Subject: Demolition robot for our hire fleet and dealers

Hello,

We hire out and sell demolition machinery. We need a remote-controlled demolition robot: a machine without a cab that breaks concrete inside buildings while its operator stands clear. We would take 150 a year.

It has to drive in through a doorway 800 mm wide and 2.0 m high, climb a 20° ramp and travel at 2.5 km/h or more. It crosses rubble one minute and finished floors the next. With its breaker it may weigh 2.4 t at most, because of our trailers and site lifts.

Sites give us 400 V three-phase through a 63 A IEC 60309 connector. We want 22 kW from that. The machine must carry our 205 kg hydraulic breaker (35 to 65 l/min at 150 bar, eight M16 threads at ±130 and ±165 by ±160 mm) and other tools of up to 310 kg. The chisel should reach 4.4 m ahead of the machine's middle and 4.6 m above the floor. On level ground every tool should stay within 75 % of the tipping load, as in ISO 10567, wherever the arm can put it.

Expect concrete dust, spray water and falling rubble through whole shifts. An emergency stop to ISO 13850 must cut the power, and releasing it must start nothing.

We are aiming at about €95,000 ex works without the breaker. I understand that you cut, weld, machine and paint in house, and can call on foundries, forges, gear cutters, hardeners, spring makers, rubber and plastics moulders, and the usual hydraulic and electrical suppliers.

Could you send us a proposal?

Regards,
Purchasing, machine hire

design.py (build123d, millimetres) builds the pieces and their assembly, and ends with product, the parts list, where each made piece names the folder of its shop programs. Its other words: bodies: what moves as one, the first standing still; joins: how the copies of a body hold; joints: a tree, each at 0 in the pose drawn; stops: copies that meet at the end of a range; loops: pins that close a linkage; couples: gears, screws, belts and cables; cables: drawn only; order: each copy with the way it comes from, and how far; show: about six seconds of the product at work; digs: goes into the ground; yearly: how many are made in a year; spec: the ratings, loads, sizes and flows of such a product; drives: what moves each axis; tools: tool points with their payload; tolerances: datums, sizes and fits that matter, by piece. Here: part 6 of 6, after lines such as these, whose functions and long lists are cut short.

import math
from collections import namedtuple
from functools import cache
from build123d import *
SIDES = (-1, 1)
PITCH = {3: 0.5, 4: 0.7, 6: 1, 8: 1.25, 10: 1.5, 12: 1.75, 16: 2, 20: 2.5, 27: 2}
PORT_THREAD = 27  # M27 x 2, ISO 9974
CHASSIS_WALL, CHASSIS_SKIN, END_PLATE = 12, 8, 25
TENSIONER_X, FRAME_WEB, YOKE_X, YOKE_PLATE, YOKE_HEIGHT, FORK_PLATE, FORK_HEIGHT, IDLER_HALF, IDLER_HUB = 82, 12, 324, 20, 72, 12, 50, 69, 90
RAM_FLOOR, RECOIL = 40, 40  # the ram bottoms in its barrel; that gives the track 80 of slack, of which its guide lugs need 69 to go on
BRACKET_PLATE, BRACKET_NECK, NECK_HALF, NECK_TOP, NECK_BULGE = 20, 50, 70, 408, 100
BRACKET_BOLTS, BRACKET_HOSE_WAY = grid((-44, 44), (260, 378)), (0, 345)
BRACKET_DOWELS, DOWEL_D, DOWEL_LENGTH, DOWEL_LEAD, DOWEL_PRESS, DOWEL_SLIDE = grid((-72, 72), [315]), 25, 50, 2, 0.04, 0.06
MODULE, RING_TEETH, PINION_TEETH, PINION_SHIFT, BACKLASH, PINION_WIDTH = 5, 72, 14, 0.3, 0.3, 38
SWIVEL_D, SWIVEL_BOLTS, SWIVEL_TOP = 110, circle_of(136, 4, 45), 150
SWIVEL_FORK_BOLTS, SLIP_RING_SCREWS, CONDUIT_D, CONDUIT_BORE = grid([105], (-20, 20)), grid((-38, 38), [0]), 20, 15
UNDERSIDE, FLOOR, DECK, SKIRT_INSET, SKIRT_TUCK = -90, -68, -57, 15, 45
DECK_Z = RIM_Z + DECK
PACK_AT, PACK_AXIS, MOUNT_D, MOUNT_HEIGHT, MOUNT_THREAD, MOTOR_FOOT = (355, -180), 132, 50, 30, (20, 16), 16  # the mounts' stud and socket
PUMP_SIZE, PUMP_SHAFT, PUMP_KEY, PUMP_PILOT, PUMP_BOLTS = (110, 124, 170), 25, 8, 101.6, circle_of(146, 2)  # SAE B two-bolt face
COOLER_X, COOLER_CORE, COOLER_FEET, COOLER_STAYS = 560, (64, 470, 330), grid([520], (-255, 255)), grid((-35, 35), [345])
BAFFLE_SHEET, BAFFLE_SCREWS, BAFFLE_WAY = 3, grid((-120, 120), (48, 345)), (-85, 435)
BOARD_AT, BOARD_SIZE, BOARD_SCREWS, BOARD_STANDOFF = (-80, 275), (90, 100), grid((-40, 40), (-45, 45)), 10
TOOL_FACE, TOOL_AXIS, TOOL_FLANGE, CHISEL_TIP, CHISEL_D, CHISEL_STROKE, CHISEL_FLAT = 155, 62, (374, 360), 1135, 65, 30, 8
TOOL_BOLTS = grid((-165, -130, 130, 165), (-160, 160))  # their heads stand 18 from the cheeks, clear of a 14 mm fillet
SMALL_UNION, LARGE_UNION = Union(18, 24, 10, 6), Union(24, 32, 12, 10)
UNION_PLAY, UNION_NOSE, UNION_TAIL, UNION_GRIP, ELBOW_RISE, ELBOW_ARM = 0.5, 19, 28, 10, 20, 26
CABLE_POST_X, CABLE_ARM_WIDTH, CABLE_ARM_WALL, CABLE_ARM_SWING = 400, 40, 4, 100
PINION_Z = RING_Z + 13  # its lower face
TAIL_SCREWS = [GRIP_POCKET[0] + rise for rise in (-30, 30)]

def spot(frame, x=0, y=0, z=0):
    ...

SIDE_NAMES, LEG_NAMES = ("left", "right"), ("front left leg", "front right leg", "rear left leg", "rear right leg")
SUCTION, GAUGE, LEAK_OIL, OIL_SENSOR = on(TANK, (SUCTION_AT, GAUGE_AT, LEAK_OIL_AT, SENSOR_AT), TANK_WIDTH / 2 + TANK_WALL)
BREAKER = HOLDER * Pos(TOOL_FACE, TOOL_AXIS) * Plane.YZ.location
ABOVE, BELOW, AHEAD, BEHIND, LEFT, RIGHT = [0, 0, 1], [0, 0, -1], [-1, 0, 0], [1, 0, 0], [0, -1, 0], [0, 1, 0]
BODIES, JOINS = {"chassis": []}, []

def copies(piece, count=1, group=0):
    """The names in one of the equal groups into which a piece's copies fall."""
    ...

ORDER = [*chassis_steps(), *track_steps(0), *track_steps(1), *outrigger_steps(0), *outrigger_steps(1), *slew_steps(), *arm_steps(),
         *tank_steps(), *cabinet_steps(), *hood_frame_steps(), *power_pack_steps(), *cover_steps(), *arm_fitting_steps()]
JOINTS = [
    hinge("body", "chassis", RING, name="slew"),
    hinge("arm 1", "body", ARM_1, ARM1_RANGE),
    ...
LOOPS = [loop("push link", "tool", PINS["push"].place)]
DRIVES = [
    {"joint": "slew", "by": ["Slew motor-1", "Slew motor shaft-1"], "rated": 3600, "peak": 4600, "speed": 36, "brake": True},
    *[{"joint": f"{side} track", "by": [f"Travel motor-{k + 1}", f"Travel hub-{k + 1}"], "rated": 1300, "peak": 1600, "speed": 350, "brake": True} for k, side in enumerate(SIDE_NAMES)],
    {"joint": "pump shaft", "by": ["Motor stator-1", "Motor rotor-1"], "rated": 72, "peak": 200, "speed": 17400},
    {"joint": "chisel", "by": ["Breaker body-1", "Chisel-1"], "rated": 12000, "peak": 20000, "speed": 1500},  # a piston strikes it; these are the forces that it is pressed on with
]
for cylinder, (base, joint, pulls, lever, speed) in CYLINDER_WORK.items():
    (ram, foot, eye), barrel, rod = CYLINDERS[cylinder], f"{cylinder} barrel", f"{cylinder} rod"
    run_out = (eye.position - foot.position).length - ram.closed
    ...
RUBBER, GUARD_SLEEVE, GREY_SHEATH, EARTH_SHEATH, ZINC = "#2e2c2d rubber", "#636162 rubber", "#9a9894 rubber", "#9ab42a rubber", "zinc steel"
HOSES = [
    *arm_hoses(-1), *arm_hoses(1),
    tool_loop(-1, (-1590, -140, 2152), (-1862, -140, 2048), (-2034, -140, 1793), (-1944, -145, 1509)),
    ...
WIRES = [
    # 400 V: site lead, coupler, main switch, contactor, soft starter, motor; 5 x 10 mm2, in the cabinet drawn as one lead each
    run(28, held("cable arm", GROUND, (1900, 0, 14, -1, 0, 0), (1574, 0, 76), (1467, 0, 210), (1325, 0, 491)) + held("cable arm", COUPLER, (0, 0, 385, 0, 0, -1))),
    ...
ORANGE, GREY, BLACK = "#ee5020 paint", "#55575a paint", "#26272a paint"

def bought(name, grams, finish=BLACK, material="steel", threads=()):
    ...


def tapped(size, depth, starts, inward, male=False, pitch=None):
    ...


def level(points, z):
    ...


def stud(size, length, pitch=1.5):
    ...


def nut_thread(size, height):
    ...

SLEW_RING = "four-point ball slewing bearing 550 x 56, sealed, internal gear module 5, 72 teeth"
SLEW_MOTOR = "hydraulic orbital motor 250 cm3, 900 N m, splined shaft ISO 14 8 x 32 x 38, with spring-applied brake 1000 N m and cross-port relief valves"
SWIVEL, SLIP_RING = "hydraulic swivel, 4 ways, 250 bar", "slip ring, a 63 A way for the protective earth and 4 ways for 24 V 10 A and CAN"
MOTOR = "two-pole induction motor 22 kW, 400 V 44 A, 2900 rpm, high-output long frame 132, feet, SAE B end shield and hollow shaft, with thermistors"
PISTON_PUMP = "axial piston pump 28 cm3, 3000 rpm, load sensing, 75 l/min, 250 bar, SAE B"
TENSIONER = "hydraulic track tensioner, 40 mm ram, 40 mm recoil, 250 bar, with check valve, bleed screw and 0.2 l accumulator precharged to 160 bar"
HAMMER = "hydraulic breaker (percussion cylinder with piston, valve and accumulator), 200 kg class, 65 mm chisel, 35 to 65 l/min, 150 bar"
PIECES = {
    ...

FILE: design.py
    "Tensioner ram": bought(TENSIONER, 1600, "chrome", threads=tapped(12, 20, [(0, 0, YOKE_X - TENSIONER_X)], BELOW)),
    "Slew inner ring": bought(SLEW_RING, 24500, "blackened steel"),
    "Slew outer ring": bought(SLEW_RING, 21000, "blackened steel"),
    "Slew motor": bought(SLEW_MOTOR, 19000),
    "Slew motor shaft": bought(SLEW_MOTOR, 1700, "steel", threads=tapped(10, 24, [(0, 0, PINION_Z + 1 - DECK_Z)], ABOVE)),
    "Swivel housing": bought(SWIVEL, 8500, threads=tapped(CONDUIT_D, 15, [(0, 0, -160)], ABOVE, pitch=1.5)),
    "Swivel spool": bought(SWIVEL, 10000, "steel", threads=tapped(6, 14, level(SLIP_RING_SCREWS, SWIVEL_TOP), BELOW)),
    "Slip ring case": bought(SLIP_RING, 350, "aluminium", "aluminium"),
    "Slip ring core": bought(SLIP_RING, 400, "steel", threads=tapped(CONDUIT_D, 15, [(0, 0, -SWIVEL_TOP - 160)], ABOVE, True, 1.5)),
    "Lower valve block": bought("load-sensing proportional valve block, 6 sections, 24 V, CAN, 250 bar, with a reducing valve and two 50 bar outlets for the tensioners", 17000, "#2f4f86 paint"),
    "Upper valve block": bought("load-sensing proportional valve block, 6 sections, 24 V, 250 bar, with main and port relief valves, pressure sensors and a shuttle valve for a second block's load signal", 21000, "#2f4f86 paint"),
    "Motor stator": bought(MOTOR, 70000, "#5f7488 paint", "aluminium", tapped(12, 24, level(PUMP_BOLTS, 0), BELOW)),
    "Motor rotor": bought(MOTOR, 27000, "steel"),
    "Pump housing": bought(PISTON_PUMP, 11500),
    "Pump shaft": bought(PISTON_PUMP, 3200, "steel"),
    "Rubber mount": bought("rubber buffer 50 x 30, 70 Shore A, M10 stud and socket", 170, "black rubber", "rubber",
                           stud(10, MOUNT_THREAD[0], PITCH[10]) + tapped(10, MOUNT_THREAD[1], [(0, 0, MOUNT_HEIGHT)], BELOW)),
    "Oil cooler": bought("oil cooler 12 kW with two fans 24 V 90 W", 14000, BLACK, "aluminium", tapped(8, 16, [(0, y, z) for y, z in COOLER_STAYS + BAFFLE_SCREWS], BEHIND)
                         + tapped(6, 14, [(COOLER_CORE[0], 0, up - DECK) for up in TAIL_SCREWS], AHEAD)),
    "Return filter": bought("tank-top return filter, 10 micron, 100 l/min, with clogging switch", 1400, "aluminium", "aluminium"),
    "Breather": bought("filler breather M27 x 2", 90, "black plastic", "PA6", stud(PORT_THREAD, 14, PITCH[PORT_THREAD])),
    "Sight glass": bought("oil sight glass M27 x 2", 40, "aluminium", "aluminium", stud(PORT_THREAD, 14, PITCH[PORT_THREAD])),
    "Oil sensor": bought("oil level switch with temperature sensor, 24 V, M27 x 2 with bonded seal, M12 plug", 120, ZINC, threads=stud(PORT_THREAD, 14, PITCH[PORT_THREAD])),
    "Suction nipple": bought("weld-on hose tail for 38 mm suction hose", 140, GREY),
    "Leak oil nipple": bought("hose nipple M27 x 2 with bonded seal", 140, ZINC, threads=stud(PORT_THREAD, 14, PITCH[PORT_THREAD])),
    "Drain plug": bought("drain plug M27 x 2 with bonded seal", 100, ZINC, threads=stud(PORT_THREAD, 14, PITCH[PORT_THREAD])),
    "Deck plug": bought("screw plug M27 x 2 with bonded seal", 100, ZINC, threads=stud(PORT_THREAD, 14, PITCH[PORT_THREAD])),
    "Deck seal": bought("closed-cell NBR foam sealing ring 95 x 115 x 15", 10, "black rubber", "foam"),
    "Grease pump": bought("chisel grease pump 24 V 20 W with cartridge", 2500),
    "Soft starter": bought("soft starter 22 kW 400 V 45 A with overload relay and phase correction", 1400, "grey plastic", "PC"),
    "Contactor": bought("contactor 400 V 50 A, coil 24 V", 900, "grey plastic", "PC"),
    "Main switch": bought("enclosed main switch and circuit breaker, 3 poles, 400 V 63 A, IP65, with glands and earth terminal", 750, "grey plastic", "PC", nut_thread(22, 12)),
    "Supply circuit breaker": bought("miniature circuit breaker, 3 poles, 400 V 6 A", 330, "white plastic", "PC"),
    "Valve relay": bought("relay with force-guided contacts, 24 V DC 16 A, coil 24 V", 110, "grey plastic", "PC"),
    "Fan relay": bought("power relay 24 V DC 25 A, coil 24 V", 110, "grey plastic", "PC"),
    "Switch handle": bought("lockable rotary handle, 22 mm, sealed", 60, "red plastic", "PA6", stud(22, 12)),
    "Earth bar": bought("earth terminal bar, 6 ways, 16 mm2", 180, "brass", "brass"),
    "Door earth stud": bought("earth stud M4 with serrated collar", 2, "brass", "brass", stud(4, 4, PITCH[4])),
    **dict.fromkeys(("Deck earth stud", "Chassis earth stud"), bought("earth stud M8 with serrated collar", 14, ZINC, threads=stud(8, 8, PITCH[8]))),
    "Door spacer": bought("spacer 6.4 x 10 x 5.5", 2, ZINC),
    "Baffle grommet": bought("EPDM grommet for a 12 mm hole in 3 mm", 1, "black rubber", "rubber"),
    "Grease line grommet": bought("NBR grommet for an 18 mm hole in 5 mm", 3, "black rubber", "rubber NBR"),
    "Grommet 18": bought("EPDM grommet for a 18 mm hole in 4 mm", 3, "black rubber", "rubber"),
    **{f"Bulkhead union {union.thread}": bought(f"hydraulic bulkhead union ISO 8434-1 {size}, M{union.thread} x 1.5, 250 bar", grams, ZINC,
                                                threads=tapped(union.thread, UNION_NOSE + UNION_TAIL, [(0, 0, UNION_NOSE)], BELOW, True, 1.5))
       for union, size, grams in ((SMALL_UNION, "12L", 75), (LARGE_UNION, "16S", 145))},
    **{f"Union nut {union.thread}": bought(f"bulkhead nut M{union.thread} x 1.5", grams, ZINC, threads=nut_thread(union.thread, union.nut)) for union, grams in ((SMALL_UNION, 12), (LARGE_UNION, 35))},
    "Swivel elbow": bought("hydraulic elbow with swivel nut ISO 8434-1 12L, M18 x 1.5, 250 bar", 110, ZINC, threads=tapped(18, UNION_GRIP, [(0, 0, 0)], BELOW, pitch=1.5)),
    "Cable cleat": bought("split cable cleat (cord grip) for 24 mm cable, two M6 inserts", 40, "black plastic", "PA6-GF30",
                          [thread for s in SIDES for thread in tapped(6, 8, [(0, 0, s * CABLE_ARM_WIDTH / 2)], (0, 0, -s))]),
    "Power supply": bought("power supply 400 V to 24 V 20 A, 480 W", 1100, "aluminium", "aluminium"),
    "Safety relay": bought("two-channel safety relay 24 V 6 A, three safety contacts and a signal contact", 200, "yellow plastic", "PC"),
    "Controller": bought("potted mobile controller 24 V, CAN, 24 outputs 2 A, separate supply for the valve outputs", 700, "black plastic", "PA6"),
    "Radio receiver": bought("radio receiver 24 V, 100 m, CAN, with a stop channel", 350, "black plastic", "PA6"),
    "Board standoff": bought("hexagon standoff M3 x 10, male and female", 2, "brass", "brass", stud(3, 6, PITCH[3]) + tapped(3, 7.5, [(0, 0, BOARD_STANDOFF)], BELOW)),
    "Tail standoff": bought("hexagon standoff M6 x 64, male and female", 42, ZINC, threads=stud(6, 12, PITCH[6]) + tapped(6, 15, [(0, 0, 64)], BELOW)),
    "Cable gland": bought("cable gland M40 x 1.5", 60, "grey plastic", "PA6", stud(40, 12)),  # where several leads pass, with a multi-hole insert
    "Gland nut": bought("gland lock nut M40 x 1.5", 8, "grey plastic", "PA6", nut_thread(40, 6)),
    "Work lamp": bought("LED work lamp 24 V 18 W, M16 stud", 280, "aluminium", "aluminium", stud(16, 18)),
    "Signal lamp": bought("LED signal lamp 24 V 2 W, red, M8 stud", 80, "#3c1412 plastic", "PC", stud(8, 8, PITCH[8])),
    "Emergency stop button": bought("emergency stop button 22 mm, 40 mm head, twist release, 2 NC", 56, "red plastic", "PA6", stud(22, 13)),
    "Reset button": bought("sealed industrial push button 22 mm, momentary, flush, 1 NO", 40, "blue plastic", "PA6", stud(22, 13)),
    **dict.fromkeys(("Stop button nut", "Reset button nut"), bought("panel nut M22 x 1.5", 4, "grey plastic", "PA6", nut_thread(22, 6))),
    "Hub bush": bought("wrapped composite flanged bush 40 x 44 x 26", 60, "bronze"),
    "Hub circlip": {**bought("shaft circlip DIN 471 40 x 1.75", 6, "blackened steel", "spring steel"), "flexible": True},
    "Mains grommet": bought("push-in insulating grommet for a 32 mm conduit bore", 4, "black plastic", "PA6"),
    "Cable arm spacer": bought("hexagon spacer M8 x 40, tapped through", 32, ZINC, threads=tapped(8, CABLE_ARM_WIDTH, [(0, 0, 0)], ABOVE)),
    "Mains plug": bought("industrial plug IEC 60309, 400 V 63 A, 5 poles", 650, "#b9bcc0 plastic", "PA6"),
    "Mains coupler": bought("industrial coupler IEC 60309, 400 V 63 A, 5 poles", 850, "#c8303a plastic", "PA6"),
    "Breaker body": bought(HAMMER, 190000, ORANGE, threads=tapped(16, 28, level(TOOL_BOLTS, 0), ABOVE)),
    "Chisel": bought(HAMMER, 15000, "steel"),
    "Tool coupling": bought("flat-faced bulkhead quick coupling, 3/4 inch, 250 bar", 1300, ZINC, threads=stud(24, 40)),
    "Coupling nut": bought("bulkhead nut M24 x 1.5", 35, ZINC, threads=nut_thread(24, 10)),
    "Hose end": bought("crimped hose end with swivel nut M24 x 1.5", 300, ZINC, threads=nut_thread(24, 18)),
}

product = {
    "name": "Remote-controlled demolition robot",
    "yearly": 150,
    "pieces": PIECES,
    "bodies": BODIES,
    "joins": JOINS,
    "joints": JOINTS,
    "stops": [{"joint": "cable arm", "at": -s * CABLE_ARM_SWING, "between": ["Stop plate-1", screw]} for s, screw in zip(SIDES, copies("Stop screw", 2))]
    + [{"joint": f"{side} recoil", "at": RECOIL, "between": [f"Tensioner ram-{k + 1}", f"Tensioner barrel-{k + 1}"]} for k, side in enumerate(SIDE_NAMES)],
    "loops": LOOPS,
    "couples": [
        {"follows": "slew pinion", "drive": "slew", "ratio": -RING_TEETH / PINION_TEETH, "between": ["Slew pinion-1", "Slew inner ring-1"]},
        *[{"follows": f"{side} idler", "drive": f"{side} track", "between": [f"Idler disc-{k + 1}", f"Sprocket-{k + 1}"], "belt": f"Rubber track-{k + 1}"} for k, side in enumerate(SIDE_NAMES)],
    ],
    "drives": DRIVES,
    # The heaviest tool weighs 310 kg; the breaker that is fitted takes 205 kg of that.
    # It works levelled on its outriggers. At full reach the breaker takes 57 % of the tipping load and the heaviest tool 93 %, which is
    # down to the 75 % of ISO 10567 at 4.5 m; the slew's rated torque turns the stretched arm on a lean of up to 13 degrees.
    "tools": [{"on": "Chisel-1", "at": spot(BREAKER, z=CHISEL_TIP), "payload_kg": 105}],
    "digs": ["Chisel-1"],
    # Supply rails: 400 V three-phase, 44 A, from the site's lead through the 63 A coupler and the main switch; 24 V, 20 A, from the power supply (6 A circuit breaker) through the fuse board.
    # Motor: main switch, contactor and soft starter; 5 x 10 mm2 cable, with which its thermistors' pair runs
    # Slew motor with its brake, cylinders 1 to 4 and breaker: upper valve block, two hoses each; its solenoids and pressure sensors hang on the controller's loom.
    # Travel motors with their brakes and the four leg cylinders: a section of the lower valve block and two hoses each; the tensioners hang on its 50 bar outlets.
    # Oil and the load signal pass the swivel, 24 V and CAN the slip ring.
    # Fuses: safety relay 3 A, valves 10 A, fans 15 A, controller with radio and lamps 7.5 A. The fans take 7.5 A through their relay.
    # Controller outputs, 19 of 24: 12 solenoids, 3 work lamps, signal lamp, grease pump, fan relay and motor start. Oil level and temperature: an input. The axes have no encoders.
    # Stop button and the radio's stop channel: safety relay, which drops the contactor, the soft starter and the valve relay, and tells the controller.
    # Releasing a stop starts nothing: the relay waits for its reset button, and the controller for a new start from the handset.
    # The lead from the filter's switch runs in the oil sensor's loom
    "cables": HOSES + WIRES,
    "order": ORDER,
    # The dowel holes of both pieces are reamed through the bushes of one jig.
    "tolerances": {name: {"datums": [[0, BRACKET_BOLTS[0][1], face], [*BRACKET_DOWELS[0], 0]], "features": [{"at": [*hole, 0], "size": "H7", "position": 0.06} for hole in BRACKET_DOWELS]}
                   for name, face in (("Chassis end", END_PLATE / 2), ("Bracket neck", -BRACKET_NECK / 2))},
    "show": [
        {"move": {"arm 1": -35, "arm 2": 38, "arm 3": 25, "tool": 5}, "seconds": 1.5},
        {"move": {"slew": 50, "arm 1": -62, "arm 2": 43, "arm 3": 42, "tool": 10, "cable arm": -35}, "seconds": 1.5},
        *[{"move": {"chisel": stroke}, "seconds": 0.15} for stroke in (CHISEL_STROKE, 0) * 2],
        {"move": {"slew": -25, "arm 1": -25, "arm 2": 45, "arm 3": 70, "tool": 50, "cable arm": 20, "pump shaft": 1440}, "seconds": 1.5},
        {"move": {**dict.fromkeys(LEG_NAMES, 35), "left track": 360, "right track": 360}, "seconds": 1},
        {"move": dict.fromkeys(LEG_NAMES, 0), "seconds": 1},
        {"move": {"slew": 0, "arm 1": 0, "arm 2": 0, "arm 3": 0, "tool": 0, "cable arm": 0}, "seconds": 1.5},
    ],
    "spec": {"grams": 2157000, "volts": 400, "watts": 22000, "use": "vehicle, outdoor",
             # The oil's way through the tank; the rest of its circuit lies in hoses and bought units
             "flows": [{"of": "oil", "bar": 0.2, "in": spot(LEAK_OIL, z=30), "out": spot(SUCTION, z=38), "bore": 18}]},
}
